Hand-over after the visit to the turned-parts plant.

They need a six-axis robot arm for tending machine tools, with its inclined pedestal and a small vacuum gripper. It lifts blanks from a rack and sets them in a vise, two shifts a day. They run the cells themselves and pay for every repair, so their own fitters must be able to change any motor with the arm still on its pedestal. With similar customers we plan 4,000 a year. It is a middle-priced product.

What they asked for:
- 25 kg at the tool flange, with its centre up to 100 mm ahead of the flange and 100 mm off its axis. The gripper supplied now only lifts 3 kg blanks.
- Reach 1,831 mm from the base's axis to the wrist's centre.
- At least 300° of turn at the base; 180°/s or more at base and shoulder, 600°/s at the flange.
- Repeatability of 0.05 mm at the vise.
- Tool flange to ISO 9409-1-80-6-M8. Tool lines run inside the wrist, through a way at least 50 mm clear.
- The cell layout fixes the mounting face: sloping 45° toward the machine, its middle 520 mm above the floor.
- The pedestal's feet and floor plate fit within 500 by 700 mm. Drilling the floor is allowed.
- The floor in front must be watched, so that the cell stops when someone walks in.
- Arm no more than 300 kg for their crane; everything together under 400 kg.
- 200 V three-phase from a separate cabinet, 1 kW mean draw; air at 6 bar.
- IP54, in coolant mist and chips.

Our works cast, machine and mould. The gear shop hobs straight teeth only and can't finish flanks after hardening. Pieces over a metre long don't fit the mills; they go on the gantry router.

# The design

**1. What the sloping mount does to the loads**

On a level floor the base axis carries no gravity torque. At 45° it carries 0.71 of the arm's moment, so J1 needs nearly as strong a drive as J2.

I estimate 100 kg of links beyond the shoulder, with their centre 0.84 m out: 820 N m. The load adds 25 × 9.81 × 1.97 m = 483 N m.

| Axis | Steady need, N m | Rated / peak, N m | Motor torque × ratio |
|---|---|---|---|
| J1 | 990 | 1,200 / 2,400 | 12 × 123.5 |
| J2 | 1,300 | 1,395 / 3,000 | 12 × 137.3 |
| J3 | 450 | 520 / 1,200 | 6 × 103.4 |
| J4 | 53 | 88 / 200 | 1.8 × 61.5 |
| J5 | 53 | 70 / 160 | 2.2 × 60 |
| J6 | 25 | 45 / 100 | 2.2 × 41.3 |

The ratings allow for gear losses. J2's spur stage has 102 and 26 teeth: on the same centres, 100 and 28 would give 1,270 N m, 2% short for long holding at full stretch. Its brake can hold there too: 18 × 137.3 = 2,470 N m.

**2. Dividing the reach**

The shoulder stands 75 mm ahead of J1. The lower arm is 840 mm, and the forearm 890 mm with a 215 mm rise at the elbow: 75 + 840 + √(890² + 215²) = 1,831 mm.

Lower arm and wrist are each carried from one side. A fork would need a second leg and a second bearing in line with the first. At the wrist that leg would widen what enters the machine. The one-sided joints instead use reducers with paired angular bearings, and a crossed-roller bearing at J5.

**3. Fitting the J1 motor above the mounting face**

The harness must rise through J1, so its reducer is hollow and the motor stands off the axis. An upright motor with a spur stage, as at J2, would start 108 mm below the reducer's upper face and run down another 184 mm. That face is only 232 mm above the mounting face, so the motor would stick out 60 mm underneath. It therefore lies behind the axis and drives through a bevel pair. It comes out through a rear door.

**4. Shoulder and elbow**

J2 and J3 have hollow cycloidal reducers, 35:1 and 32:1, each behind a hobbed spur stage. A motor on the axis would save that stage but block the cables. A pressed-in guard tube keeps grease off the harness. Rubber buffers meet cast lugs just past the controller's limits.

**5. Two drives past a hollow wrist**

Motors at the wrist would load every joint behind them: each kilogram at J5 costs J2 17 N m. Both wrist motors therefore sit in the forearm, beside the 57 mm way, and drive long pinion shafts.

Plain bevel pinions would both have to point at the J5 axis, here only 4 mm apart along it, and their shafts would collide. Hypoid pinions pass beside it, so the shafts lie 46 mm apart, enough for 40 mm thrust bearings. J5's peak puts 160 / 0.030 m = 5.3 kN along its shaft; that bearing's static rating is 9.3 kN. The price is friction: J5 delivers 70 of a possible 132 N m. J4 also uses a hypoid pair.

**6. Iron near the floor, aluminium further out**

- Base: cast iron, 7 mm walls.
- Turret and lower arm: ductile iron. The lower arm is a hollow box with 7.5 mm walls. At mid-length it is 178 by 92 mm, with a section modulus of about 140,000 mm³, so J2's whole peak bends it with 3 × 10⁶ / 140,000 = 21 MPa.
- Elbow housing, forearm, wrist arm and wrist housing: A356.
- Hoods and covers: 3 mm ABS.
- Spur gears: 16MnCr5 with a thin case, run as hobbed because we can't finish the flanks.

**7. A harness that twists**

J1 turns ±170°. A 5 mm encoder cable bears 360° a metre, so it needs 170 / 360 = 0.47 m. One clamp hangs under the gear pot, 16.5 mm above the mounting face; the other sits just under the hood carrier, 533 mm up. About 490 mm of harness lies along the axis between them.

Encoder lines that go on through J2, J3 and J4 are separate 2.8 mm pairs, good for 643° a metre. The runs through J1 to J4 are clamped untwisted at mid-travel. Tool air arches round the elbow in a conduit, then goes inside the forearm.

**8. A pedestal that wants to tip**

The front feet stand 45 mm behind the middle of the mounting face, so most of the arm overhangs them. Feet far enough forward to stand freely would need much more than the 700 mm allowed. Instead an M16 rod, bonded into the floor, passes through each hollow foot. With J2 at its peak I estimate 3.6 kN m about the front feet: 3.6 / 0.555 m = 6.5 kN on the two rear rods. Stretched to one side it is worse: the feet stand only about 276 mm apart that way, and the same moment puts 3.6 / 0.276 m = 13 kN on two rods. Whether the floor holds that isn't shown: we must ask the buyer for its concrete grade and thickness, then work out the bond.

Floor and top plates are 20 mm, the walls 8 mm. A laser scanner sits in the front recess.

**9. Gripper**

Two 30 mm cups hold 90 N, three times the weight of a 3 kg blank. Each has its own ejector, so one leak doesn't empty both.

**Making, at 4,000 a year**

- Large links: sand cast with cores, 1° of draft, then milled. Only seats, joints and holes are cut.
- Lower arm: over a metre long, so both its seats are cut in one set-up on the gantry router.
- Motor box: gravity die cast; its open shape needs no sand core.
- Hoods and covers: injection moulded; the volume pays for the tools.
- Pedestal plates, panels and brackets: laser cut; pedestal welded, then coated.
- Tubes, hubs and flanges: turned. Gaskets: die cut.
- Bought: servo motors with brakes and absolute encoders, reducers, bearings, seals, scanner, ejectors, and the bevel and hypoid pairs, which we can't cut.

**Assembly and service**

1. Press the support bearings onto the J1 to J3 wheels on the bench. The wheels' screws stand outside the bearings and go in later.
2. Build the turret with its J1 reducer, lower it into the base on an open stand, and fit the J1 motor.
3. Add lower arm, J2 motor, elbow housing, J3 motor, then the J4 drive.
4. Build the wrist on the bench, bolt it to the forearm over its two motors, and bolt the forearm to the J4 spindle.
5. Fit the gripper and grease the gear rooms.
6. Turn J1 to J4 to mid-travel, lay and clamp the harness, then close the covers.
7. Weld, level and anchor the pedestal. Crane the arm onto its dowels, bolt it down, fit the shoulder hood and record the encoder zeros.

**Check against the brief**

The model that follows doesn't have the locks for J1 to J3, the ejectors' valves and vacuum switches, nor the sealed plugs or closed covers, that are called for below. Its release waits for all of these.

| Target | Verdict |
|---|---|
| 25 kg, 100 mm ahead and aside | Within rated and peak torque, on estimated masses. With its 102 and 26 teeth J2 holds 1,270 × (102/26) / (100/28) = 1,395 N m, with the peak limited to 3,000. That is only 7% above the 1,300 needed at full stretch, so the finished links must be weighed before this counts as met |
| 3 kg blanks | Met at rest and, with dry blanks, in planned moves, 90 N of grip. At full speed with the arm stretched a blank could be thrown: 210°/s at 1.9 m adds 3 × 3.67² × 1.9 = 77 N to its 29 N. So while the ejectors' air is on, the controller keeps the cups' acceleration under 5 m/s²: 3 × (9.81 + 5) = 44 N, half the grip. Sideways only friction holds, so the moves must keep the blank level: 3 × (9.81 + 5 / 0.5) = 59 N on dry steel, but 3 × (9.81 + 5 / 0.1) = 179 N on oily steel. Missed there: oily blanks need larger cups or a lower limit. Missed in an emergency stop or a power cut, when the brakes close at once: J1's gives 18 × 123.5 = 2,220 N m, which slows a stretched arm of roughly 150 kg m² by 15 rad/s². At 1.9 m that is 28 m/s², and 3 × (9.81 + 28) = 113 N tears the blank off. The scanner's stop must therefore slow the arm within the 5 m/s² before the brakes close. Missed too when an air hose wears through, as told under the weak spots |
| Reach | Met, 1,831 mm |
| Base turn | Met, 340° |
| Speeds | Met, 210°/s (J2 191°/s) and 720°/s; the flange figure with J5 still, since J5 also turns J6's motor. With a blank held, the limit of 5 m/s² allows less: √(5 / 1.9) = 1.6 rad/s or 93°/s at base and shoulder with the arm stretched, and √(5 / 0.12) = 6.5 rad/s or 370°/s at the flange, as the cups stand 0.12 m off its axis |
| 0.05 mm | To be tested. Backlash of 0.03 mm at J5's 30 mm ring radius is 0.09 mm at the flange and up to 0.22 mm at the cups if the load changes side, so the vise is approached from one side. The cups' soft bellows can't place a blank to 0.05 mm, so the vise needs stops that locate it, to be agreed with the buyer |
| Flange, hollow way | Way met, 57 mm clear as far as the flange and 50 mm through its mouth; the gripper's adapter narrows it to 46 mm. Flange met in bolt circle, dowel and pilot: a standard tool's 50 mm spigot would have 7 mm of play in the plain way, so the last 8 mm of the flange narrow to 50 mm |
| Mounting face | Met, 45° and 520 mm |
| Floor area | Met, 416 by 623 mm |
| Floor watched | Scanner fitted; its field must allow for the gentle stop with a blank held, about 0.6 s from 3.1 m/s; field and stopping time are to be tested with the cell's safety relay |
| Masses | Met by estimate: arm about 250 kg, all 358 kg |
| Supply, 1 kW mean | 200 V and 6 bar met; draw to be tested |
| IP54 | Missed as drawn: the plugs under the elbow hood, at J4's motor and on the battery box, inside a base that is open at its drain, are unsealed types, and the elbow hood has an open notch and no gasket. They need sealed plugs or closed covers, then the test, with the ABS tried in the plant's coolant |
| Motors changed in place | Missed as yet. Every motor can come off with the arm on its pedestal, but each holds its axis's brake, so the arm must be propped. An arm that slips its prop can crush a fitter, so J1 to J3 need locks that bolt on first; their places and strength have to be worked out. The wrist must come off for J5 and J6, whose motor screws enter from its side |
| Middle price | Not costed |
| Two shifts a day | Not shown. The life of reducers, gears and bearings, above all the hypoid pairs, has to be worked out from the cell's cycle, and the harness twisted on a rig |

Weak spots I accept, except the dropped blank, which stays open:
- The J1 harness has about 4% of twist in hand, and the J3 run about 8%.
- The air conduits bend tightly at the ends of J3 and J5 and are wear parts. A worn-through hose can drop a blank, so each ejector needs a non-return valve, a release valve for setting the blank down and a vacuum switch that stops the arm. The way for their wires has to be worked out: they must pass J4 and the wrist, and all 24 signal contacts at the elbow are taken.
- A stop lug ends the elbow's fold at 130°.
- With this gripper, J5 is held to 120° where a cup would meet the wrist arm.

design.py (build123d, millimetres) builds the pieces and their assembly, and ends with product, the parts list, where each made piece names the folder of its shop programs. Its other words: bodies: what moves as one, the first standing still; joins: how the copies of a body hold; joints: a tree, each at 0 in the pose drawn; couples: gears, screws, belts and cables; order: each copy with the way it comes from, and how far; show: about six seconds of the product at work; stands: false if it is held, hung or bolted down; mounted: what a wall, door or bench holds; yearly: how many are made in a year; spec: the ratings, loads, sizes and flows of such a product; drives: what moves each axis; tools: tool points with their payload; unit: two parts of one bought reducer or screw; harnesses: wires and cables with their ends, holds and runs, cut to length. Part 1 of 5:

FILE: design.py
"""Six-axis hollow-wrist machine tending robot, 25 kg at 1831 mm, on an inclined pedestal."""

import math
from bisect import bisect
from dataclasses import dataclass, replace
from functools import cache
from itertools import accumulate
from types import SimpleNamespace as Sizes

from build123d import *


# ---------------------------------------------------------------- kinds of feature
# Each link is drawn in its own frame: x forward, y to the robot's left, z up, origin on its axis.

PITCH = {3: 0.5, 4: 0.7, 5: 0.8, 6: 1.0, 8: 1.25, 10: 1.5, 12: 1.75, 16: 2.0, 24: 1.5}  # M24 is fine
CLEARANCE = {3: 3.4, 4: 4.5, 5: 5.5, 6: 6.6, 8: 9, 10: 11, 16: 18}
CAP_HEAD = {3: 5.5, 4: 7, 5: 8.5, 6: 10, 8: 13, 10: 16, 16: 24}  # ISO 4762
HEX_KEY = {3: 2.5, 4: 3, 5: 4, 6: 5, 8: 6, 10: 8, 16: 14}
COUNTERBORE = {3: 6.5, 4: 8, 5: 10, 6: 11, 8: 15, 10: 18, 16: 34}
LEAD_IN, CLAMP_WALL = 0.5, 2.5
TRUNK_D, CLAMP_POST, TIE_POST = 20, 30, 60  # the harness through J1, and the heights of the two pillars
EDGE_BREAK, PLATE_EDGE = 0.3, 0.5  # off the edges that a hand meets: of milled faces, in their programs, and of the pedestal's plates
COVE = 1.5  # inside corners of the moulded covers: half their wall
FIT, WIDE_FIT = 0.03, 0.08  # comes off each pilot, and off each wide one
LIGHT, SLIP = 0.012, 0.05  # interference of the one tight ring of a ball bearing, whose other ring slides; play on a dowel
DOWEL_GRIP, CUP_GRIP, TUBE_GRIP, SEAL_GRIP = 0.02, 0.03, 0.05, 0.25  # interference of what its fit alone holds
SEAL_LEAD_ANGLE = 25  # ISO 6194: the cone on which a shaft enters its lip seal
GASKET, SQUEEZED = 1.5, 1.2  # flat rubber, free and fitted
DRAFT_ANGLE = 1  # of sand-cast walls, from the parting
DRAFT = math.tan(math.radians(DRAFT_ANGLE))
CUT, COMMON = Mode.SUBTRACT, Mode.INTERSECT


def on_x(x, y=0, z=0, way=1):
    return Plane((x, y, z), x_dir=(0, 1, 0), z_dir=(way, 0, 0))


def on_y(y, x=0, z=0, way=-1):
    return Plane((x, y, z), x_dir=(1, 0, 0), z_dir=(0, way, 0))


def on_z(z, x=0, y=0, way=1):
    return Plane((x, y, z), x_dir=(1, 0, 0), z_dir=(0, 0, way))


def upright(x):
    """A plane across x whose sketches are given as (z, y)."""
    return Plane((x, 0, 0), x_dir=(0, 0, 1), z_dir=(-1, 0, 0))


def within(frame, plane):
    return Plane(frame.location * plane.location)


def polar(r, angle):
    return r * math.cos(math.radians(angle)), r * math.sin(math.radians(angle))


def circle_of(d, count, start=0.0, gap=0.0):
    """Places on a pitch circle, less those within gap degrees of +x."""
    angles = [(start + 360 * k / count) % 360 for k in range(count)]
    return [polar(d / 2, a) for a in angles if min(a, 360 - a) >= gap]


def grid_of(w, h):
    return [(w / 2, h / 2), (-w / 2, h / 2), (-w / 2, -h / 2), (w / 2, -h / 2)]


def both_sides(half):
    return [*half, *((p[0], -p[1], *p[2:]) for p in reversed(half))]


def crowned(half):
    """A section (y, z) whose two upright sides are drafted from z = 0."""
    (near, z0, r0), *middle, (far, z1, r1) = half
    upper = [(near - DRAFT * z0, z0, r0), *middle, (far + DRAFT * z1, z1, r1)]
    return [(near, 0, 0), *upper, (far, 0, 0), *both_sides(upper)[len(upper) :]]


def oblong(x0, x1, y0, y1, r=0):
    return [(x0, y0, r), (x1, y0, r), (x1, y1, r), (x0, y1, r)]


@dataclass
class Holes:
    """Like holes in a face, whose normal points out of the metal."""

    face: Plane
    at: list
    d: float
    depth: float
    thread: float = 0  # tapped length
    sink: float = 0  # depth of the counterbore
    sink_d: float = 0
    reamed: bool = False
    point: float = 140  # of the drill

    def on(self, frame):
        return replace(self, face=within(frame, self.face))

    @property
    def drill(self):
        return round(self.d - PITCH[self.d], 2) if self.thread else round(self.d - 0.2, 1) if self.reamed else self.d

    def cutters(self):
        r = self.drill / 2
        steps = [(self.sink_d / 2, self.sink)] if self.sink else []
        steps += [(self.d / 2, self.thread or self.depth - 1)] if self.thread or self.reamed else []
        side, top = [], 0
        for radius, depth in [*steps, (r, self.depth)]:
            side, top = [*side, (radius, -top), (radius, -depth)], depth
        tool = spun([(0, 0), *side, (0, -self.depth - r / math.tan(math.radians(self.point / 2)))])
        return [tool.moved(self.face.location * Pos(*p)) for p in self.at]


def tapped(face, at, size, length):
    return Holes(face, at, size, length + 2.5 * PITCH[size], thread=length)


@dataclass
class Seat:
    """A round machined recess: face is its floor, and its wall rises by depth."""

    face: Plane
    d: float
    depth: float
    fit: bool = False  # H7, with a lead-in

    def on(self, frame):
        return replace(self, face=within(frame, self.face))

    def cutters(self):
        r = self.d / 2
        mouth = [(r, self.depth - LEAD_IN), (r + LEAD_IN, self.depth)] if self.fit else [(r, self.depth)]
        return [spun([(0, 0), (r, 0), *mouth, (0, self.depth)], self.face)]


@dataclass
class Screws:
    """Like cap screws: face lies under their heads, grip is what they clamp, sink how deep the heads lie."""

    name: str
    face: Plane
    at: list
    size: int
    length: int
    grip: float
    sink: float = 0

    def on(self, frame, name=None):
        return replace(self, face=within(frame, self.face), name=name or self.name)

    @property
    def clear(self):
        depth = self.sink + self.grip + 0.5
        return Holes(self.face.offset(self.sink), self.at, CLEARANCE[self.size], depth, 0, self.sink, COUNTERBORE[self.size])

    @property
    def tapped(self):
        return tapped(self.face.offset(-self.grip), self.at, self.size, self.length - self.grip + 2 * PITCH[self.size])

    @property
    def copies(self):
        return copies(self.name, len(self.at))

    def placed(self, link):
        return [link * self.face.location * Pos(*p) * make_cap_screw(self.size, self.length) for p in self.at]


@dataclass
class Clamp:
    """A cable clamp on its screw, and on a post if that has a height: face is the tapped face, with x toward the bundle."""

    face: Plane
    d: int
    post: int = 0

    @property
    def seat(self):
        return self.face.offset(self.post)

    @property
    def eye(self):
        return within(self.seat, on_y(0, self.d / 2 + 9, self.d / 2 + CLAMP_WALL, way=1))

    @property
    def tapped(self):
        return tapped(self.face, [(0, 0)], 6, 12)


@dataclass
class Gasket:
    """A flat seal that lies on face: its outline, its window, and the screws that pass through it."""

    face: Plane
    shape: list
    window: list
    screws: Screws = None
    thick: float = GASKET


def grease_port(face, depth):
    return Holes(face, [(0, 0)], 8, depth, thread=11)


def copies(name, count):
    return [f"{name}-{k + 1}" for k in range(count)]


# ---------------------------------------------------------------- axes
MOUNT_HEIGHT, MOUNT_TILT = 520, 45
SHOULDER_X, SHOULDER_Z, ARM, ELBOW_RISE, FOREARM, WRIST = 75, 425, 840, 215, 890, 90
POSE = {"J1": -143.5, "J2": -8, "J3": -17.5, "J4": -5, "J5": 55, "J6": 32}  # J3: from square to the lower arm
TRAVEL = {"J1": (-170, 170), "J2": (-100, 160), "J3": (-68, 130), "J4": (-200, 200), "J5": (-140, 140), "J6": (-270, 270)}

BASE = Pos(0, 0, MOUNT_HEIGHT) * Rot(MOUNT_TILT, 0, 0) * Rot(0, 0, -90)
TURRET = BASE * Rot(0, 0, POSE["J1"])
LOWER = TURRET * Pos(SHOULDER_X, 0, SHOULDER_Z) * Rot(0, POSE["J2"], 0)
ELBOW = LOWER * Pos(0, 0, ARM) * Rot(0, -POSE["J3"], 0)
FORE = ELBOW * Pos(0, 0, ELBOW_RISE) * Rot(POSE["J4"], 0, 0)
HEAD = FORE * Pos(FOREARM, 0, 0) * Rot(0, POSE["J5"], 0)
TOOL = HEAD * Rot(POSE["J6"], 0, 0) * on_x(0).location  # z along J6

# ---------------------------------------------------------------- servo motors: z = 0 on the flange, shaft toward -z
LARGE_MOTOR = Sizes(flange=(130, 29), thick=14, body=120, corner=63, stator=122, brake=160, cap=(84, 184), pilot=(100, 5), circle=145, screw=(8, 25),
                    shaft=(22, 39), seat=14, key=6, end_screw=(5, 12), washer=30, rotor=(76, 90), plugs=("M23 6", "M12 8"), block=(56, 30), gasket=102)
MEDIUM_MOTOR = Sizes(flange=(90, 14), thick=10, body=84, corner=44, stator=105, brake=132, cap=(66, 156), pilot=(70, 4), circle=100, screw=(6, 20),
                     shaft=(16, 33), seat=12, key=5, end_screw=(5, 12), washer=22, rotor=(56, 75), plugs=("Mega-Fit 2x3", "Micro-Fit 2x4"), block=(44, 19), gasket=72)
SMALL_MOTOR = Sizes(flange=(58, 4), thick=8, body=56, corner=30, stator=76, brake=96, cap=(42, 128), pilot=(40, 3), circle=70, screw=(5, 16),
                    shaft=(9, 30), seat=12, key=3, end_screw=(3, 8), washer=14, rotor=(34, 56), plugs=("Mini-Fit 2x3", "Micro-Fit 2x4"), block=(38, 16), gasket=42)
LONG_MOTOR = Sizes(**dict(vars(SMALL_MOTOR), stator=90, brake=110, cap=(42, 142), rotor=(34, 70)))  # the small frame with a longer stack
MOTORS = {"J1": LARGE_MOTOR, "J2": LARGE_MOTOR, "J3": MEDIUM_MOTOR, "J4": SMALL_MOTOR, "Wrist": LONG_MOTOR}
SOCKETS = {"J1": on_z(52, 0, 75), "J2": Plane((-5, 75, 104), (0, 0, 1), (-1, 0, 0)), "J3": on_z(118, 0, 51.5, way=-1),
           "J4": on_y(42, 0, 18, way=1), "Wrist": on_z(74, 0, 36)}  # the face that the two plugs come out of
END_WASHER = 2
WRIST_MOTOR_SCREWS = Screws("", on_z(-9, way=-1), circle_of(SMALL_MOTOR.circle, 4, 45), 4, 16, 9, 31)

# ---------------------------------------------------------------- J1 to J3: z = 0 on the carrier's face, z toward the motor
# The ring of case screws leaves a gap for the motor, so that no counterbore breaks the land of its O-ring
# The wheel screws stand outside the wheel's bearing, which is pressed on before they go in
LARGE = Sizes(od=230, spigot=196, carrier=180, flange=(8, 36), length=54, sun=(102, 30, 62), tube=(44, 50), gaskets=(112, 166),
              module=1.5, wheel=102, pinion=26, teeth=(70, 82), ratio=35, room=(160, 85), pinion_room=(52, 60),
              bearing=(60, 78, 10), seal=(50, 65, 8), face=108, motor=LARGE_MOTOR,
              carrier_screws=Screws("", on_z(42), circle_of(150, 12, 15), 10, 60, 42, 12),
              case_screws=Screws("", on_z(92), circle_of(213, 18, 0, 30), 8, 70, 56, 16),
              wheel_screws=Screws("", on_z(76), circle_of(90, 6), 5, 25, 14, 6))
SMALL = Sizes(od=160, spigot=134, carrier=120, flange=(6, 26), length=42, sun=(80, 24, 48), tube=(35, 40), gaskets=(66, 109),
              module=1.25, wheel=84, pinion=26, teeth=(56, 66), ratio=32, room=(114, 69), pinion_room=(42, 46.5),
              bearing=(50, 65, 7), seal=(40, 52, 7), face=88, motor=MEDIUM_MOTOR,
              carrier_screws=Screws("", on_z(32), circle_of(97, 12, 15), 8, 45, 32, 10),
              case_screws=Screws("", on_z(70), circle_of(147, 18, 0, 30), 6, 55, 44, 18),
              wheel_screws=Screws("", on_z(61), circle_of(73, 6), 4, 20, 13, 5))
PILOT_DEPTH, CORD, GROOVE, TUBE_LIP = 4, 3, (4, 2.4), (6, 3)
IN_GROOVE = GROOVE[1] - CORD / 2  # an O-ring lies on its groove's floor, and is squeezed by a fifth
ARM_Y = -106  # both carriers seat here
J1 = on_z(232, way=-1).rotated((0, 0, 180))
J2_MOTOR_ANGLE = 70  # below forward
J2 = Plane((SHOULDER_X, ARM_Y, SHOULDER_Z), x_dir=(polar(1, J2_MOTOR_ANGLE)[0], 0, -polar(1, J2_MOTOR_ANGLE)[1]), z_dir=(0, 1, 0))
J3 = on_y(ARM_Y, way=1)
J2_ON_ARM, J3_ON_ARM = on_y(ARM_Y, way=1), on_y(ARM_Y, 0, ARM, way=1)


def centres(j):
    return j.module * (j.wheel + j.pinion) / 2


def motor_screws(name, motor, seat):
    return Screws(name, seat.offset(motor.thick), circle_of(motor.circle, 4, 45), *motor.screw, motor.thick)


def pinion_screw(name, motor, seat):
    return Screws(name, within(seat, on_z(-motor.shaft[1] - END_WASHER, way=-1)), [(0, 0)], *motor.end_screw, END_WASHER)


def gear_case_seats(j, frame, room_end, wall_end):
    """Register, gear room, bearing seat, seal seat and cable bore in the link that holds a reducer's case."""
    bearing_end = room_end + j.bearing[2]
    steps = [(j.spigot, j.length + 0.5, True), (j.room[0], room_end, False), (j.bearing[1], bearing_end, True),
             (j.seal[1] + 4, bearing_end + 1, False), (j.seal[1], bearing_end + 1 + j.seal[2], True), (j.tube[1] + 3, wall_end, False)]
    tops = [j.flange[1], *(end for _, end, _ in steps)]
    seats = [Seat(on_z(end, way=-1), d, end - top, fit) for (d, end, fit), top in zip(steps, tops)]
    return [seat.on(frame) for seat in (Seat(on_z(j.flange[1], way=-1), j.od + 7, 8), *seats)]


def motor_seats(j, seat):
    d, depth = j.motor.pilot
    deep = j.face - j.pinion_room[1]
    return [Seat(seat.offset(-depth - 0.5), d, depth + 0.5, True), Seat(seat.offset(-deep), j.pinion_room[0], deep - depth - 0.5)]


def carrier_seat(j, frame):
    return Seat(frame, j.carrier, PILOT_DEPTH, True)


# ---------------------------------------------------------------- pedestal, in the room's frame
TOP_PLATE, TOP_THICK = oblong(-195, 195, -178, 178, 40), 20
PEDESTAL_HALF, PEDESTAL_WALL, FLOOR_Z = 171, 8, (40, 60)
NOSE_Y, NOSE_Z, FRONT_Y, BACK_Y, HEEL_Y = -116, 272, 90, 330, 635
UNDERSIDE = MOUNT_HEIGHT - TOP_THICK / math.cos(math.radians(MOUNT_TILT))  # z of the plate's underside at y = 0
CHEEK = [(NOSE_Y, NOSE_Z, 0), (-45, NOSE_Z, 0), (FRONT_Y - 10, 145, 0), (FRONT_Y - 10, FLOOR_Z[1], 0), (HEEL_Y - 12, FLOOR_Z[1], 0), (HEEL_Y - 12, 110, 0),
         (BACK_Y + 20, 420, 0), (140, UNDERSIDE + 140, 0), (NOSE_Y, UNDERSIDE + NOSE_Y, 0)]  # its rear half
WALL = oblong(PEDESTAL_WALL - PEDESTAL_HALF, PEDESTAL_HALF - PEDESTAL_WALL, FLOOR_Z[1], 410)
NOSE_PLATE = oblong(-PEDESTAL_HALF, PEDESTAL_HALF, NOSE_Z - 1, NOSE_Z + 95, 2)
FLOOR = [(-232, 12, 12), (-140, 12, 12), (-140, 78, 6), (56, 78, 6), (56, 12, 12), (184, 12, 12), (184, HEEL_Y, 12), (-184, HEEL_Y, 12), (-184, 84, 6), (-232, 84, 12)]
FEET = [(-198, 45), (111, 45), (122, HEEL_Y - 35), (-122, HEEL_Y - 35)]  # rear pair
# Each foot is hollow and comes down over its anchor rod, about which it turns for levelling; both nuts are worked from above
FOOT_STUD, ANCHOR_WASHER, ANCHOR_ROD = (24, 80), (17, 30, 3), (16, 105)
DRAIN = (135, 0, 16)  # x, y and size of the hole under the lowest place in the base
GUSSET, GUSSET_X = [(18, FLOOR_Z[1], 0), (FRONT_Y, FLOOR_Z[1], 0), (FRONT_Y, 190, 0), (75, 190, 0), (18, 80, 0)], (-156, 66, 148)
LOCK_WASHER, PANEL_WASHER = (6.4, 11, 0.7), (5.3, 10, 0.6)
EARTH_GRIP = 1 + LOCK_WASHER[2]  # ring lug and lock washer
PEDESTAL_EARTH_SCREW = Screws("Pedestal earth screw", on_z(FLOOR_Z[1] + EARTH_GRIP, 30, HEEL_Y - 58), [(0, 0)], 6, 12, EARTH_GRIP)
LEAD_CLAMPS = [Clamp(on_z(FLOOR_Z[1], x, HEEL_Y - 14), 5) for x in (-57.5, 18.5)]
SCANNER, SCANNER_D = on_z(78, -46, 26), 112
SCANNER_WAY = (SCANNER.origin.X, 125, 28)  # x, z and size of the cable hole in both walls
SCANNER_SCREWS = Screws("Scanner screw", on_y(FRONT_Y - 4, SCANNER.origin.X, 125), grid_of(140, 50), 5, 12, 4)

# ---------------------------------------------------------------- base
FOOT, FOOT_THICK, BASE_WALL, DECK = 343, 22, 7, (168, 196)
BASE_PLAN = both_sides([(-FOOT / 2, -126, 14), (154, -126, 118)])
BASE_NECK = both_sides([(-FOOT / 2, -122, 14), (140, -122, 116)])
BASE_CROWN = both_sides([(-FOOT / 2, -119, 14), (121, -119, 116)])
BASE_BROW = both_sides([(90, -75, 5), (147, -34, 14)])  # kept 24 behind the edge of the foot, which the vise grips
BASE_STOP = both_sides([(185, -27.2, 0), (196, -27, 0), (214, -9.6, 0), (225, -9.4, 3)])  # (z, y)
FOOT_STRIP, STRIP_TOP = oblong(-116, 106, 128, 168, 6), 26
FOOT_HOLES = Holes(on_z(0, way=-1), both_sides([(-85, 150), (55, 150)]), 8 + SLIP, STRIP_TOP + 2, reamed=True)
BASE_DOWEL, BASE_DOWELS = (8, 24), FOOT_HOLES.at[::2]
REST_PIN, REST_PINS = (12, 30), both_sides([(FOOT / 2 + 7, 133)])  # they lead the hanging arm down the slope onto its dowels
JACK_HOLES = both_sides([(150, 114)])
GEAR_POT, J1_ROOM_END, J1_WALL_END = 180, 120, 143
J1_BEVEL = Sizes(module=2.5, wheel=60, pinion=17, width=18, apex=92)
J1_MOTOR = Plane((-125, 0, J1.origin.Z - J1_BEVEL.apex), x_dir=(0, 1, 0), z_dir=(-1, 0, 0))
J1_MOTOR_POCKET = oblong(-66.5, 66.5, -66.5, 66.5, 28)
BASE_DOOR = both_sides([(26, -88, 10), (125, -88, 20), (208, -62, 12)])  # (z, y)
BASE_SILL = both_sides([(5, -122), (40, -122), (40, -103), (BASE_DOOR[0][0], -100)])  # (z, y): through it the foot feeds the door's lower screw bosses
BASE_PORCH = both_sides([(4, -108, 6), (130, -108, 30), (214, -68, 16)])
BOX_END, BOX_WALL = -335, 5
BOX_FACE, PANEL_X = -FOOT / 2 - SQUEEZED, BOX_END - SQUEEZED
BOX_TAIL = both_sides([(8, -94, 10), (118, -88, 40), (198, -46, 36)])
BOX_WINDOW = oblong(-59, 59, 25, 119, 8)
PANEL, PANEL_THICK, PANEL_Z = oblong(-77, 77, 12, 132, 6), 5, 72
PANEL_SOCKETS = [(-36, PANEL_Z), (36, PANEL_Z)]
PANEL_CUTOUT, SOCKET_FLANGE, SOCKET_HOLES = (35, 86), (43.4, 113), grid_of(32, 103)  # bulkhead housing, size 16 B
PANEL_WINDOWS = [[(y + u, z + v, 3) for u, v in grid_of(*PANEL_CUTOUT)] for y, z in PANEL_SOCKETS]
BATTERY_BOX, BATTERY = on_y(130, -45, 100, way=1).rotated((DRAFT_ANGLE, 0, 0)), (140, 72, 40)
BASE_POST = on_x(-FOOT / 2, 0, 20, way=-1)
# This clamp hangs under the gear pot, and holds the harness just above the mounting face
BASE_CLAMP = Clamp(on_z(J1.origin.Z - J1_WALL_END, -58, -19, way=-1).rotated((0, 0, 90)), TRUNK_D, TIE_POST)
EARTH_SCREW = Screws("Earth screw", on_x(-FOOT / 2 - EARTH_GRIP, -44, 16, way=-1), [(0, 0)], 6, 12, EARTH_GRIP)
PANEL_EARTH_SCREW = Screws("Panel earth screw", on_x(PANEL_X + EARTH_GRIP, 0, 36), [(0, 0)], 6, 8, EARTH_GRIP)
J1_GREASE = [grease_port(on_y(side * 123, 0, 158, way=side), 47) for side in (1, -1)]  # each gear room has an inlet and an outlet
ANCHOR_SCREWS = Screws("Anchor screw", on_z(FOOT_THICK - 2), grid_of(290, 290), 16, 40, FOOT_THICK - 2, 2)
J1_CASE_SCREWS = replace(LARGE.case_screws, face=on_z(62), length=40, grip=26, sink=2).on(J1, "J1 case screw")
J1_CARRIER_SCREWS = replace(LARGE.carrier_screws, length=55).on(J1, "J1 carrier screw")
J1_WHEEL_SCREWS = replace(LARGE.wheel_screws, face=on_z(72), length=20, grip=10, sink=0)
J1_MOTOR_SCREWS = motor_screws("J1 motor screw", LARGE_MOTOR, J1_MOTOR)
BOX_SCREWS = Screws("Motor box screw", on_x(BOX_FACE - BOX_WALL, way=-1), [(y, -z) for y in (-113, 113) for z in (40, 160)], 6, 16, BOX_WALL + SQUEEZED)
PANEL_FACE = on_x(PANEL_X - PANEL_THICK, 0, PANEL_Z, way=-1)
SOCKET_SEATS = [on_x(PANEL_FACE.origin.X, *p, way=-1) for p in PANEL_SOCKETS]
PANEL_SCREWS = Screws("Panel screw", PANEL_FACE.offset(PANEL_WASHER[2]), grid_of(136, 92), 5, 14, PANEL_WASHER[2] + PANEL_THICK + SQUEEZED)
SOCKET_SCREWS = Screws("Socket screw", PANEL_FACE.offset(4), [(c + x, y) for c, _ in PANEL_SOCKETS for x, y in SOCKET_HOLES], 4, 8, 4)
BATTERY_SCREWS = Screws("Battery box screw", BATTERY_BOX.offset(3), [(-77, 0), (77, 0)], 4, 10, 3)
BOX_GASKET = Gasket(upright(-FOOT / 2), both_sides([(4, -100, 10), (24, -100, 2), (24, -122, 10), (176, -122, 10), (176, -80, 2), (214, -63, 20)]),
                    both_sides([(9, -95, 5), (129, -95, 29), (209, -60, 15)]), BOX_SCREWS)
PANEL_GASKET = Gasket(on_x(PANEL_X), PANEL, BOX_WINDOW, PANEL_SCREWS)

# ---------------------------------------------------------------- turret
TURRET_PARTING = on_y(-10)
TABLE = [(0, 228), (155, 228), (157, 244), (152, 250), (0, 250)]  # (r, z)
TABLE_HUB, LUG_TOP, PAD_TOP = [(0, 246), (108, 246), (96, 258), (0, 258)], 247, 256
TABLE_RELIEF = [(40, -170, 0), (52, -113, 20), (170, -113, 0), (170, -170, 0)]
REAR_RELIEF = [(-150, -180, 0), (-33, -180, 0), (-35, -113, 12), (-150, -113, 0)]  # the lower arm passes here until its buffer has met the lug
TABLE_LUG = [(-120, 70, 5), (-186, -2, 25), (-163, -102, 8), (-95, -90, 5)]
LUG_PAD = [(-118, 22, 12), (-161, 26, 12), (-162, -10, 0), (-160, -97, 8), (-118, -82, 12), (-116, -10, 0)]
SHOULDER_RING = [(0, 36), (119, 36), (121.4, 40), (122.4, 96), (122.2, 102), (117, 108), (0, 108)]  # (r, z) along J2
PILLAR = [(245, -85, 118, -98, -32), (330, -62, 172, -69, -22), (420, -38, 188, -68, -16)]  # (z, rear x, front x, right y, left y)
J2_MOTOR = within(J2, on_z(LARGE.face, centres(LARGE)))
MOTOR_BOSS, CABLE_WELL = oblong(-68, 68, -68, 68, 24), 46
HOOD_PAD, HOOD_PAD_Z = [(15, -52, 8), (125, -52, 8), (126, -4, 6), (14, -4, 6)], 548
SMALL_BUFFER, LARGE_BUFFER = (26, 12, 12, 14), (40, 30, 16, 16)  # diameter and height, then those of the stud
J2_BUFFER = Sizes(r=168, angle=-5, y=-116)
J2_BUFFER.at = polar(J2_BUFFER.r, 90 - J2_BUFFER.angle)
J2_BUFFER_SEAT = tapped(on_y(J2_BUFFER.y, *J2_BUFFER.at, way=1), [(0, 0)], LARGE_BUFFER[2], 24)
BUFFER_WAY = Sizes(d=54, angle=158, y=-82)  # the pillar is cut back where the buffer ends its forward swing
J1_BUFFER_SEAT = tapped(on_z(TABLE[0][1], -141, way=-1), [(0, 0)], SMALL_BUFFER[2], 17)
J2_LUG, J3_LUG = 35, 28  # each stop bears its drive's peak torque
J2_LUG_SIDE = [(-104, 130, 5), (-104, 178, 5), (-60, 179, 20), (-12, 112, 0), (-66, 112, 0), (-66, 129, 0)]  # (y, radius)
J2_CASE_SCREWS = LARGE.case_screws.on(J2, "J2 case screw")
J2_MOTOR_SCREWS = motor_screws("J2 motor screw", LARGE_MOTOR, J2_MOTOR)
HOOD_WALL, HOOD_RIM_Y, HOOD_CROWN, CARRIER_THICK = 3, 3, 580.8, 5
HOOD_SCREWS = Screws("Shoulder hood screw", on_z(HOOD_PAD_Z + CARRIER_THICK), [(x, -22) for x in (32, 56, 80)], 5, 12, CARRIER_THICK)
TURRET_CLAMP = Clamp(on_y(2, 27, 514, way=1).rotated((0, -90, 0)), TRUNK_D, CLAMP_POST)  # just under the hood carrier
J2_GREASE = [grease_port(on_y(2, *p, way=1), 27) for p in ((95, 488), (14, 450))]
TRAY = [(-34, 24, 8), (-92, -4, 8), (-112, 26, 8), (-138, 28, 6), (-146, 54, 8), (-78, 134, 8), (-44, 118, 20), (-18, 146, 8), (20, 142, 8), (6, 42, 8)]
TRAY_SEAT = on_z(TABLE_HUB[-1][1] + DRAFT * TURRET_PARTING.origin.Y).rotated((-DRAFT_ANGLE, 0, 0))
TRAY_SCREWS = Screws("Cable tray screw", on_z(3), [polar(55, 110), polar(55, 145)], 5, 12, 3)
HOOD_PLAN = [(216, -80, 0), (168, 250, 78), (-60, 180, 330), (-232, 28, 0), (-232, -80, 0)]
HOOD_CARRIER = [(18, -46, 6), (94, -46, 6), (94, 20, 20), (42, 186, 12), (-90, 128, 12), (18, 10, 20)]  # its part under the hood
HOOD_BOSSES, TAPPING_SCREW = [(58, 60), (28, 166), (-66, 123), (10, 45)], (4.2, 16)
BOSS_HOLES = Holes(on_z(HOOD_PAD_Z + CARRIER_THICK), HOOD_BOSSES, 5, CARRIER_THICK + 1)
HOOD_DRAFT, HOOD_SHUT_OFF = [(220, -5), (650, 3)], [(220, -16), (650, 7.5)]  # z and inset: the walls lean 1 degree, the open edge 3
HOOD_ROOF = [(-20, [(214, 200, 0), (205, 535, 132), (-70, 612, 250), (-260, 479, 0), (-260, 200, 0)]),
             (270, [(172, 200, 0), (155, 525, 160), (-70, 588, 250), (-260, 455, 0), (-260, 200, 0)])]  # y, then (x, z, r)
HOOD_FACETS = [((-175, 79, 528), (-0.34, -0.50, 0.79)), ((0, HOOD_RIM_Y, HOOD_PAD_Z + CARRIER_THICK + HOOD_WALL), (0, -0.36, 0.93))]
HOOD_OPEN = [(260, HOOD_RIM_Y, 0), (-52, HOOD_RIM_Y, 0), (-260, 128, 0), (-260, 320, 0), (260, 320, 0)]
HOOD_HEM = [(-260, 640, 0), (-260, 560, 0), (-182, 524, 0), (-108, 368, 60), (30, 352, 200), (260, 345, 0), (260, 640, 0)]  # (x, z, r)

# ---------------------------------------------------------------- lower arm: (z, rear x, front x, outer y, inner y)
ARM_ROWS = [(-124, -122, 124, -208, -107), (20, -122, 123, -210, -108), (110, -129, 94, -214, -116), (210, -152, 46, -217, -121),
            (320, -172, 15, -218, -122), (440, -178, 0, -214, -122), (550, -171, 3, -210, -122), (650, -151, 19, -205, -121),
            (745, -119, 52, -195, -116), (825, -88, 82, -186, -108), (924, -84, 84, -184, -107)]
ARM_FULLNESS, ARM_PARTING, ARM_WALL, ARM_ENDS = (9, 3.2), -136, 7.5, (124, 84)
ARM_BOSSES = [(J2_ON_ARM, 222, 200, 29, LARGE), (J3_ON_ARM, 150, 130, 23, SMALL)]  # outside, inside, thickness
ARM_PADS, ARM_PAD_Y = [(-125, 363, 94), (-123, 561, 76)], -114  # x, z, slant
ARM_TAGS = [(-68, 276, 99), (-76, 462, 96)]  # raised fields for the foundry's marks
ARM_SPOT, ARM_WINDOW, ARM_EYE = (-63, 162), (-62, 638, 50), (0, 866, 46)
ARM_CAPS = [(on_y(-129.2, *ARM_WINDOW[:2], way=1), 51, 9), (within(on_y(-172.5, *ARM_EYE[:2]), Plane.XY.rotated((-9, 0, 0))), 47, 9.5)]  # inner face, size, grip
ARM_EARS, ARM_EAR_Y = [(-112, 739, -18), (-132, 679, -18)], -176  # on the rear edge, for a dress pack's bracket
ARM_WEDGE = [(-170, [(4, -30, 8), (92, -80, 6), (-2, -98, 8)]), (-202, [(18, -46, 4), (72, -74, 2), (14, -84, 4)])]  # y, then (x, z, r)
ARM_CLAMP = Clamp(on_y(-184, *ARM_WINDOW[:2], way=1), 16)
ARM_TAPS = [ARM_SPOT, *((x + polar(26, slant)[0], z + polar(26, slant)[1]) for x, z, slant in ARM_PADS)]  # in line through both walls
PACK_D = 37
PACK_CLAMPS = [Clamp(on_y(-221, *p).rotated((0, lean, 0)), PACK_D) for p, lean in zip(ARM_TAPS, (-22, -6, 2))]
J3_BUFFER = (104, 14)  # radius and angle on the elbow housing
J2_CARRIER_SCREWS = LARGE.carrier_screws.on(J2_ON_ARM, "J2 carrier screw")
J3_CARRIER_SCREWS = SMALL.carrier_screws.on(J3_ON_ARM, "J3 carrier screw")

# ---------------------------------------------------------------- hypoid pairs of J4 to J6
# Each pinion is one piece with its shaft, and its thread passes through its own needle bearing. Along the shaft, from the ring's axis:
# the thread's two ends, then where the journal, the thrust bearing and the spur wheel's teeth begin. The offset's sign gives the hand.
J4_HYPOID = Sizes(module=1.75, ring=45, starts=3, d=16, offset=-20, face=(116, 146), thread=(52, 75), neck=19.5, journal=82, thrust=104.5, wheel=131)
J5_HYPOID = Sizes(module=1.5, ring=40, starts=1, d=16, offset=-26, face=(78, 101), thread=(31, 48), neck=19, journal=56, thrust=210.5, wheel=241)
J6_HYPOID = Sizes(module=1.125, ring=40, starts=2, d=14, offset=20, face=(55, 70), thread=(17, 33), neck=18, journal=66, thrust=210.5, wheel=241)
HYPOID_FLANKS, LAPPED = (20, 35), 0.03  # pressure angles; backlash of a lapped pair
NEEDLE_BEARING, THRUST_BEARING = (20, 26, 16), (17, 40, 17.5)  # HK2016, 3203
SHAFT_BODY, PINION_WAY, WHEEL_HUB = 24, 21, Sizes(bore=12, key=4, d=22, width=10)
LOCKNUT = (12, 22, 4)  # KM1, M12 x 1: it clamps wheel and bearing against the shaft's shoulder

# ---------------------------------------------------------------- elbow housing
ELBOW_BOX, ELBOW_RIM_Y, ELBOW_PARTING = both_sides([(-87.5, -87.5, 50), (136.5, -78.5, 52)]), 26, on_y(0)
J3_MOTOR = within(J3, on_z(SMALL.face, centres(SMALL)).rotated((0, 0, 90)))
ELBOW_WEB = [(30, -80, 0), (150, -74, 150), (254, 60, 140), (254, 116, 6), (245, 130, 10), (245, 150, 0), (152, 150, 0), (108, 86, 20), (30, 70, 0)]
ELBOW_WEB_Y, WEB_PARTING_Y = (-72, -30), -54
THROAT_RIB, THROAT_RIB_Y = [(52, 66, 121, 10), (124, 137, 153, 7)], (-60, 24)  # (z, rear x, front x, r); it braces the barrel sideways
WEB_PAD = within(on_y(-78, 164, 45), Plane.XY.rotated((0, 0, 51)))
BARREL = [(0, 70), (108, 70), (108, 172), (101, 210), (90, 240), (82, 259), (80.5, 262), (0, 262)]  # (r, z) along J4
BARREL_CREST = [(60, 270, 0), (227, 270, 0), (227, 296, 0), (139, 344, 0), (60, 344, 0)]  # (x, z, r)
CREST_Z, ELBOW_PAD_Z = 332, 95
CREST_SECTION = [(-92, 262, 0), (92, 262, 0), (36, CREST_Z, 0), (-36, CREST_Z, 0)]
REAR_POCKET, REAR_POCKET_FLOOR = oblong(-58, -24, -34, 34, 10), on_x(-83, way=-1)
BARREL_SKIRT = [(-76, 117, 10), (28, 117, 10), (96, 150, 10), (80, 215, 0), (-76, 215, 0)]  # (y, z, r)
J4_ON_ARM = on_x(-16)
J4 = on_x(J4_ON_ARM.origin.X, 0, ELBOW_RISE)
REAR_SLANT = 10
REAR_FACE = Plane((102, 0, ELBOW_RISE), x_dir=(0, 1, 0), z_dir=(-polar(1, REAR_SLANT)[0], 0, -polar(1, REAR_SLANT)[1]))
REAR_RING = (166, 212, 4)
J4_SLANT = 12
J4_SIDE = Plane(Pos(0, 0, ELBOW_RISE) * Rot(J4_SLANT, 0, 0))  # the drive hangs down and outward
J4_BEARING = Sizes(bore=80, split=120, od=157, inner=(258, 282), outer=(259, 279))
J4_SEAL, J4_REAR_SEAL = (110, 128, 9), (70, 90, 10)
WAY = 57  # clear bore through forearm and wrist
SEAL_PLATE_X = (146, 160)
J4_GEARS = Sizes(module=1, wheel=82, pinion=20)
J4_SHAFT_AT, J4_MOTOR_ANGLE, J4_SPIGOT, J4_SPIGOT_END = (185, -J4_HYPOID.offset), 105, 36, -80
J4_MOTOR_AT = tuple(a + b for a, b in zip(J4_SHAFT_AT, polar(centres(J4_GEARS), J4_MOTOR_ANGLE)))
J4_CASE_Z = (-100, -150, -160)  # seat on the housing, joint, motor face
J4_BEARING_END, CLAMP_GAP = J4_HYPOID.thrust + THRUST_BEARING[2], 0.2  # below the J4 axis; a clamped ring stands so far proud of its seat
J4_TEETH = on_z(J4_SHAFT_AT[0] - J4_ON_ARM.origin.X, way=-1)  # at the height of the pinion's axis
J4_RETAINER, RETAINER = Plane((*J4_SHAFT_AT, -J4_BEARING_END), (*polar(1, J4_MOTOR_ANGLE), 0), (0, 0, -1)), (32, 64, 4)
J4_SHAFT = within(J4_SIDE, on_z(0, *J4_SHAFT_AT, way=-1))
J4_MOTOR = within(J4_SIDE, on_z(J4_CASE_Z[2], *J4_MOTOR_AT, way=-1).rotated((0, 0, -90)))
J4_CASE = [(135, -30, 50), (243, -30, 12), (243, 66, 14), (210, 99, 10), (135, 99, 6)]
J4_DOWELS = [(235, 0), (205, 84)]
J4_CASE_LAND = [(135, 22, 0), (178, -30, 0), *J4_CASE[1:]]
J4_CASE_RELIEF, J4_CASE_GAP = [(128, 30), (128, -37), (184, -37)], 2  # behind its land the gear case stands clear of the casting
J4_COVER_Y, J4_COVER_WALL = (100, 136), 3
J4_COVER = [[(270, -54, 7), (178, -45, 7), (107, -61, 7), (132, -205, 7), (190, -230, 7), (266, -210, 7)],
            [(250, -64, 7), (200, -59, 7), (172, -66, 7), (140, -182, 7), (190, -200, 7), (240, -186, 7)]]
J4_CHEEK = [(269, -53, 8), (178, -43, 8), (112, -59, 8), (120, -99, 8), (267, -99, 8)]
J3_CASE_SCREWS = SMALL.case_screws.on(J3, "J3 case screw")
J3_MOTOR_SCREWS = motor_screws("J3 motor screw", MEDIUM_MOTOR, J3_MOTOR)
J3_BUFFER_SEAT = tapped(on_y(-80, *polar(*J3_BUFFER)), [(0, 0)], SMALL_BUFFER[2], 17)
ELBOW_HOOD = [(ELBOW_RIM_Y, both_sides([(-76, -64, 29), (126, -66, 56)])), (200, both_sides([(-68, -50, 28), (118, -54, 48)]))]
ELBOW_HOOD_END = [(-120, 0, 0), (170, 0, 0), (170, 128, 0), (40, 180, 240), (-120, 118, 0)]  # (x, y, r)
ELBOW_HOOD_WALL, ELBOW_HOOD_NOTCH = 3, [(1, 0, 0), (63, 0, 0), (57, 58, 16), (7, 58, 16)]
ELBOW_HOOD_SCREWS = Screws("Elbow hood screw", on_y(ELBOW_RIM_Y + ELBOW_HOOD_WALL, way=1), both_sides([(-52, 75), (88, 72)]), 5, 12, ELBOW_HOOD_WALL)
ELBOW_CLAMP = Clamp(on_y(ARM_Y + SMALL.face, -8, 44, way=1).rotated((0, 30, 0)), 13, CLAMP_POST)
ELBOW_POSTS = [on_y(ARM_Y + SMALL.face, *p, way=1) for p in ((-26, -31), (-56, -14))]
WEB_CLAMP = Clamp(on_y(ELBOW_WEB_Y[0], 196, 58).rotated((0, -90, 0)), PACK_D)
J4_CLAMP = Clamp(within(on_z(J4_CASE_Z[1], J4_CASE[0][0], 82).rotated((0, DRAFT_ANGLE, 0)), Plane((0, 0, 28), (0, 0, -1), (-1, 0, 0))), 16, CLAMP_POST)
J3_GREASE = [grease_port(on_x(-83, ARM_Y + 60, 13, way=-1), 32), grease_port(on_z(-84, 0, ARM_Y + 60, way=-1), 31)]
J4_GREASE = grease_port(within(Plane(Pos(174, 0, ELBOW_RISE) * Rot(-32, 0, 0)), on_z(106)), 32)
J4_OUTLET = grease_port(on_z(SEAL_PLATE_X[0], 0, -57, way=-1), 19)
J4_SPUR_GREASE = [grease_port(on_x(J4_CASE[1][0], 28, -136), 18), grease_port(on_x(J4_CASE[0][0], 42, -136, way=-1), 17)]
REAR_RING_SCREWS = Screws("Rear ring screw", REAR_FACE.offset(REAR_RING[2]), circle_of(201, 8, 22.5), 4, 10, REAR_RING[2])
SEAL_PLATE_SCREWS = Screws("Seal plate screw", on_z(SEAL_PLATE_X[0] + 6, way=-1), circle_of(164, 6), 5, 16, 8)
J4_BEARING_SCREWS = Screws("J4 bearing screw", on_z(272), circle_of(141, 16, 11.25), 5, 25, 13, 7)
FOREARM_SCREWS = Screws("Forearm screw", on_z(233, way=-1), circle_of(95, 12, 15), 6, 60, 49, 11)
J4_RING_SCREWS = Screws("J4 ring gear screw", on_z(230), circle_of(131, 8), 5, 12, 4, 6)
J4_CASE_SCREWS = Screws("J4 gear case screw", within(J4_SIDE, on_z(J4_CASE_Z[2] + 7, way=-1)), [(232, 20), (232, -58), (142, -57)], 6, 65, 53, 7)
RETAINER_SCREWS = Screws("Retainer screw", J4_RETAINER.offset(RETAINER[2]), circle_of(52, 4, 45), 4, 12, RETAINER[2] + CLAMP_GAP)
J4_MOTOR_SCREWS = motor_screws("J4 motor screw", SMALL_MOTOR, J4_MOTOR)
J4_COVER_SCREWS = Screws("J4 cover screw", within(J4_SIDE, on_y(J4_COVER_Y[0] + J4_COVER_WALL, way=1)), [(166, 84), (236, 84)], 5, 12, J4_COVER_WALL)

# ---------------------------------------------------------------- forearm: (x, left y, half height there, half height at the seam, right y)
FOREARM_ROWS = [(266, 64, 57, 59, -134), (328, 62, 57, 72, -135), (622, 55, 56, 75, -133), (660, 54, 55, 62, -129)]
FOREARM_WALL, SEAM_LAND, ROOM_REAR, ROOM_FRONT, ROOM_MOUTH_X = 6, 12, 290, 617, 338
PARTITION = (-34, -28)  # it parts the open way from the sealed motor room, and closes the section
WAY_ROOM = oblong(ROOM_REAR, ROOM_FRONT, PARTITION[1], 100)
MOTOR_ROOM = [(ROOM_REAR, PARTITION[0]), (ROOM_FRONT, PARTITION[0]), (ROOM_FRONT, -200), (ROOM_MOUTH_X, -200), (ROOM_MOUTH_X, -52), (ROOM_REAR, -52)]
SEAM_SLANT = 7
SEAM = Plane((282, -59, 0), x_dir=(*polar(1, -SEAM_SLANT), 0), z_dir=(*polar(1, -90 - SEAM_SLANT), 0))
NOSE_PLAN = [(200, 80, 0), (570, 80, 0), (612, -23, 42), (700, -23, 0), (700, -200, 0), (200, -200, 0)]
COVER_WALL, COVER_CROWN, SEAM_END = 3, 64.8, 350
COVER_PLAN = [(324, -50, 0), (334, -140, 58), (623, -140, 0), (635.6, -50, 0)]
FOAM, STANDOFF = 2, (7, 1.3)  # the cover stands on a collar round each screw, and squeezes its gasket to that height
MOTOR_FACE_X, WRIST_X = 620, FOREARM_ROWS[-1][0]
WRIST_GEARS = Sizes(module=1, wheel=30, pinion=20)
SHAFTS = [(-90, -J5_HYPOID.offset), (-94, -J6_HYPOID.offset)]  # (y, z) for J5 and J6
WHEEL_ROOM_X, GREASE_WAY = 633.5, (-93, 0)  # one passage joins the rooms of both spur stages
MOTOR_SPREAD = 29.5
WRIST_MOTORS = [Plane((MOTOR_FACE_X, y + math.sqrt(centres(WRIST_GEARS) ** 2 - (MOTOR_SPREAD - abs(z)) ** 2), math.copysign(MOTOR_SPREAD, z)),
                      x_dir=(0, 0, -1), z_dir=(-1, 0, 0)) for y, z in SHAFTS]
MOTOR_SLOT = Sizes(d=20, half=58.5, floor=-35.5)
SCREW_NOTCH = Sizes(x=640, floor=-112.5, z=27.5, d=8)
# These screws go in from the wrist's side, into the motors' tapped flanges
J5_MOTOR_SCREWS, J6_MOTOR_SCREWS = (WRIST_MOTOR_SCREWS.on(seat, f"{axis} motor screw") for axis, seat in zip(("J5", "J6"), WRIST_MOTORS))
FOREARM_COVER_SCREWS = Screws("Forearm cover screw", SEAM.offset(4), both_sides([(120, 68), (237, 69), (305, 69.5)]), 4, 12, 4)
COVER_GASKET = Gasket(Plane.XY, both_sides([(42, 70, 2), *(corner for x, z in FOREARM_COVER_SCREWS.at[:3] for corner in (
    (x - 4, z + 4.5, 1), (x - 4, z - 3.6, 3.5), (x + 4, z - 3.6, 3.5), (x + 4, z + 4.5, 1))), (SEAM_END - 0.5, 74, 2)]), both_sides([(52, 60, 3), (341, 63, 3)]), thick=FOAM)
WRIST_SCREWS = Screws("Wrist screw", on_x(WRIST_X + 16), both_sides([(-36, 22), (-36, 43)]), 8, 30, 16, 24)
INNER_WRIST_SCREWS = Screws("Inner wrist screw", on_x(SCREW_NOTCH.x, way=-1), both_sides([(-120, 38)]), 8, 35, WRIST_X - SCREW_NOTCH.x)
WRIST_SPUR_GREASE = [grease_port(on_y(-129.5, 649, z), 25) for z in (20, -20)]
FOREARM_CLAMP = Clamp(on_y(42, 380, -17).rotated((0, -90, 0)), 16, CLAMP_POST)
# The clamp is reached through a window in the partition; the gland plate shuts it round the motors' leads
GLAND_PAD, GLAND_PLATE, GLAND_WINDOW, GLAND_THICK, GLAND_HOLE = on_y(-39, 407), oblong(-55, 55, -42, 42, 7), oblong(-41, 41, -28, 28, 6), 3, (21, 0, 28)
GLAND_FEED = oblong(ROOM_REAR - 4 - GLAND_PAD.origin.X, -52, -35, 35)  # the partition is thicker here, so that the rear wall feeds the gland's pad
GLAND = within(GLAND_PAD, on_z(SQUEEZED, *GLAND_HOLE[:2]))
GLAND_SCREWS = Screws("Gland plate screw", GLAND_PAD.offset(SQUEEZED + GLAND_THICK), grid_of(96, 70), 4, 12, SQUEEZED + GLAND_THICK)
GLAND_GASKET = Gasket(GLAND_PAD, GLAND_PLATE, GLAND_WINDOW, GLAND_SCREWS)
WRIST_DOWELS, DOWEL = [(-119, 4), (-33, -32.5)], (6, 16)

# ---------------------------------------------------------------- wrist arm: (x, inner y, half height, outer y, half width of the back)
WRIST_PARTING_Y, FLANGE_THICK = -89, 24
WRIST_FLANGE = both_sides([(-24, 60, 4), (WRIST_PARTING_Y, 61.2, 0), (-128, 60.5, 26)])

WRIST_ROWS = [(676, -44, 53, -127, 33), (700, -57, 50, -128, 31), (730, -68, 48, -129, 29), (775, -69, 50, -130, 30), (825, -63, 60, -126, 34),
              (880, -62, 66, -112, 36)]
WRIST_FACE_Y, WRIST_END_D = -60, 140
J5 = on_y(0)  # z toward the wrist arm
J5_ON_ARM = on_y(0, FOREARM)
WRIST_LID_SLANT, LID_GASKET = 10, 106
WRIST_LID = Plane((FOREARM, -99, 0), x_dir=(*polar(1, WRIST_LID_SLANT), 0), z_dir=(*polar(1, WRIST_LID_SLANT - 90), 0))
J5_BEARING = Sizes(bore=50, split=88, od=128, inner=(57, 72), outer=(60, 72))
CROSS_BEARING = (20, 37, 12)  # 32904, a pair back to back
SUPPORT_WASHER = (28, 40, 2)  # DIN 988 S, picked to stand just proud, so that the wrist's screws clamp a thrust bearing's outer ring
THRUST_BEARING_X = WRIST_X + SUPPORT_WASHER[2]
J5_TEETH, J6_TEETH = (on_z(-y) for y, _ in SHAFTS)  # at the height of each pinion's axis
J6_RING_Z = (75, 85.5)  # its hub
J6_BEVEL = Sizes(module=2, wheel=44, pinion=32, width=7)
J6_BEARING, J6_BEARING_X, J6_SEAL, J6_REAR_SEAL = (80, 100, 10), 52, (85, 97, 6), (62, 68, 4)
HEAD_BARREL = [(0, 14), (33, 14), (42, 15), (55, 24), (59, 34), (59, 63.5), (0, 63.5)]  # (r, x)
HEAD_FOOT = [(0, 28.5), (42, 32), (50, 36.5), (67, 38.5), (70, 41), (70, 57), (0, 57)]  # (r, -y)
J5_GREASE_ANGLE = 10  # the port passes between a bearing screw and a lid screw
J5_GREASE = grease_port(within(Plane(Pos(FOREARM, 0, 0) * Rot(0, -J5_GREASE_ANGLE, 0)), on_x(WRIST_END_D / 2, -80)), 22)
J6_GREASE = grease_port(on_y(HEAD_BARREL[-2][0], 43, way=1), 15)
HUB_D, HUB_Z = 102, (49, 57)
J5_BEARING_SCREWS = Screws("J5 bearing screw", on_z(65.5, way=-1), circle_of(115, 8, 5), 5, 14, 6.5, 5.5)
J5_RING_SCREWS = Screws("J5 ring gear screw", on_z(75), circle_of(62, 10), 5, 25, 18, 5)
HUB_SCREWS = Screws("J5 hub screw", on_z(51.5), circle_of(89, 12, 0, 50), 5, 10, 2.5, 5.5)
WRIST_LID_SCREWS = Screws("Wrist lid screw", WRIST_LID.offset(3), circle_of(124, 7, 180), 4, 10, 3, 6)
J6_CLAMP_SCREWS = Screws("J6 clamp ring screw", on_z(71), circle_of(109, 6, 30), 4, 16, 71 - HEAD_BARREL[-1][1])
FLANGE_SCREWS = Screws("Tool flange screw", on_z(85), circle_of(68.5, 6, 15), 4, 35, 28, 5)
J6_RING_SCREW = Screws("J6 ring gear screw", on_z(J6_RING_Z[1] + END_WASHER), [(0, 0)], 5, 12, END_WASHER)
FLANGE_D, FLANGE_PILOT = 100, (50, 8)  # ISO 9409-1-80-6-M8; the hollow way narrows to the pilot's diameter over its depth

# ---------------------------------------------------------------- vacuum gripper, along J6
ADAPTER_Z, ADAPTER_BORE = (WRIST, 112), 46
BUSH = Sizes(d=54, length=12, squeeze=1.5, hole=17.5, at=(10, -10))  # the bracket squeezes it onto both conduits
BRACKET = Sizes(thick=5, radius=8, bend=111, half=42, drop=58)
DECK_PLANE = Plane(Pos(0, -BRACKET.drop, ADAPTER_Z[1] + BRACKET.thick) * Rot(-BRACKET.bend, 0, 0))  # on the cross bar, y backward
SETBACK = BRACKET.radius * math.tan(math.radians(BRACKET.bend / 2))
BRACKET_LEG = [(BRACKET.half, SETBACK - BRACKET.drop, 0), (BRACKET.half, BRACKET.half, 12)]
CROSS_BAR = [(91, -90, 5), (91, -32, 5), (BRACKET.half, -32, 5), (BRACKET.half, -SETBACK, 0)]
EJECTOR, EJECTOR_PORT, CUP_X, CUP = (42, 40, 62), on_x(-21, 0, 38, way=-1), 44, (30, 18)
EJECTORS = [within(DECK_PLANE, on_z(0, side * 67, -64).rotated((0, 0, 90 - 90 * side))) for side in (1, -1)]
VACUUM_PORT = tapped(on_x(EJECTOR[0] / 2, 0, 50), [(0, 0)], 10, 10)
CUP_SEAT = on_z(CUP[1] - BRACKET.thick - 13, CUP_X, way=-1)  # the lips stay 5 clear of the bracket when the bellows have folded
ADAPTER_SCREWS = Screws("Adapter screw", on_z(101), circle_of(80, 6, 30), 8, 20, 11, 11)
GRIPPER_SCREWS = Screws("Gripper screw", on_z(ADAPTER_Z[1] + BRACKET.thick), [polar(40, a) for a in (60, 120, 240, 300)], 6, 16, BRACKET.thick)
EJECTOR_SCREWS = Screws("", on_z(45), [(-12, -12), (12, 12)], 5, 50, 45, EJECTOR[2] - 45)


# ---------------------------------------------------------------- sketches and plain solids
def outline(corners, inset=0.0, plane=Plane.XY):
    """A closed wire through corners (x, y, radius), moved inward by inset."""
    points = [Vector(c[0], c[1]) for c in corners]
    hand = math.copysign(1, sum(a.cross(b).Z for a, b in zip(points, points[1:] + points[:1])))
    bends = []
    for k, (p, corner) in enumerate(zip(points, corners)):
        u, v = (points[k - 1] - p).normalized(), (points[(k + 1) % len(points)] - p).normalized()
        half, middle = math.acos(u.dot(v)) / 2, (u + v).normalized()
        convex = math.copysign(1, hand * v.cross(u).Z)
        p += middle * (convex * inset / math.sin(half))
        r = max(corner[2] - convex * inset, 1) if len(corner) > 2 and corner[2] else 0
        bends.append((p + u * (r / math.tan(half)), p + middle * (r / math.sin(half) - r), p + v * (r / math.tan(half))))
    edges = []
    for bend, following in zip(bends, bends[1:] + bends[:1]):
        if (bend[0] - bend[2]).length > 1e-6:
            edges.append(Edge.make_three_point_arc(*map(plane.from_local_coords, bend)))
        edges.append(Edge.make_line(plane.from_local_coords(bend[2]), plane.from_local_coords(following[0])))
    return Wire(edges)


def sketch(corners, plane=Plane.XY, inset=0.0):
    return Face(outline(corners, inset, plane))


def slab(corners, plane, z0, z1, inset=0.0):
    return Solid.extrude(sketch(corners, plane.offset(z0), inset), plane.z_dir * (z1 - z0))


def rod(d, z0, z1, plane=Plane.XY):
    return Solid.make_cylinder(d / 2, z1 - z0, plane.offset(z0))


def half_section(profile):
    return Face(Wire.make_polygon([(r, 0, z) for r, z in profile]))


def spun(profile, plane=Plane.XY):
    return Solid.revolve(half_section(profile), 360, Axis.Z).moved(plane.location)


def lofted(sections, inset=0.0, ruled=True):
    return Solid.make_loft([outline(corners, inset, plane) for plane, corners in sections], ruled)


def tapered(corners, parting, z0, z1):
    """A slab that has this outline at the parting, and is drafted from there."""
    return Solid.make_loft([outline(corners, DRAFT * abs(z), parting.offset(z)) for z in (z0, *[0] * (z0 < 0 < z1), z1)], True)


def beyond(plane, size=1500):
    return slab(oblong(-size, size, -size, size), plane, 0, size)


def cutters(features):
    return [tool for feature in features for tool in feature.cutters()]


def stepped(outside, inside=(), cones=()):
    """The half section of a turned piece from its steps (d, z0, z1), with a lead-in on each outer corner.
    At the corners in cones (d, z, drop) it is the long one for a lip seal."""
    ends = (outside[0][1], outside[-1][2])
    points = [(d / 2, z) for d, *span in outside for z in span]
    points += [(d / 2, z) for d, *span in inside or [(0, *ends)] for z in span][::-1]
    profile, drops = [], {(d / 2, z): drop for d, z, drop in cones}
    for a, p, b in zip(points[-1:] + points, points, points[1:] + points[:1]):
        u, v = Vector(*a) - Vector(*p), Vector(*b) - Vector(*p)
        if p[0] and v.cross(u).Z > 0 and min(u.length, v.length) > 2.2 * LEAD_IN:
            drop, run = (drops[p], drops[p] / math.tan(math.radians(SEAL_LEAD_ANGLE))) if p in drops else (LEAD_IN, LEAD_IN)
            profile += [(p[0] + drop * w.normalized().X, p[1] + run * w.normalized().Y) for w in (u, v)]
        else:
            profile.append(p)
    return profile


def tooth_flank(module, teeth, backlash, addendum=1, shares=(0, 0.4, 1)):
    """Radius and half angle of an involute tooth at its root, then from its base to its tip."""
    pitch, pressure = module * teeth / 2, math.radians(20)
    base, root, tip = pitch * math.cos(pressure), pitch - 1.25 * module, pitch + addendum * module

    def half_angle(r):
        roll = math.acos(min(base / r, 1))
        return (math.pi * module / 2 - backlash) / (2 * pitch) + math.tan(pressure) - pressure - math.tan(roll) + roll

    start = max(base, root)
    return [(r, half_angle(r)) for r in (root, *(start + share * (tip - start) for share in shares))]


def backlash(module):
    """Comes off each spur gear's teeth. The shop has no machine to hone the flanks, so they keep a thin case and run as hobbed"""
    return 0.03 * module


def spur_sketch(module, teeth, z):
    flank, edges = tooth_flank(module, teeth, backlash(module)), []
    for k in range(teeth):
        up, down, following = ([Vector(*polar(r, 360 * n / teeth + way * math.degrees(a)), z) for r, a in flank] for n, way in ((k, -1), (k, 1), (k + 1, -1)))
        edges += [Edge.make_three_point_arc(*up[1:]), Edge.make_line(up[3], down[3]), Edge.make_three_point_arc(*down[:0:-1]), Edge.make_line(down[0], following[0])]
        if flank[1][0] > flank[0][0]:
            edges += [Edge.make_line(up[0], up[1]), Edge.make_line(down[1], down[0])]
    return Face(Wire(edges))
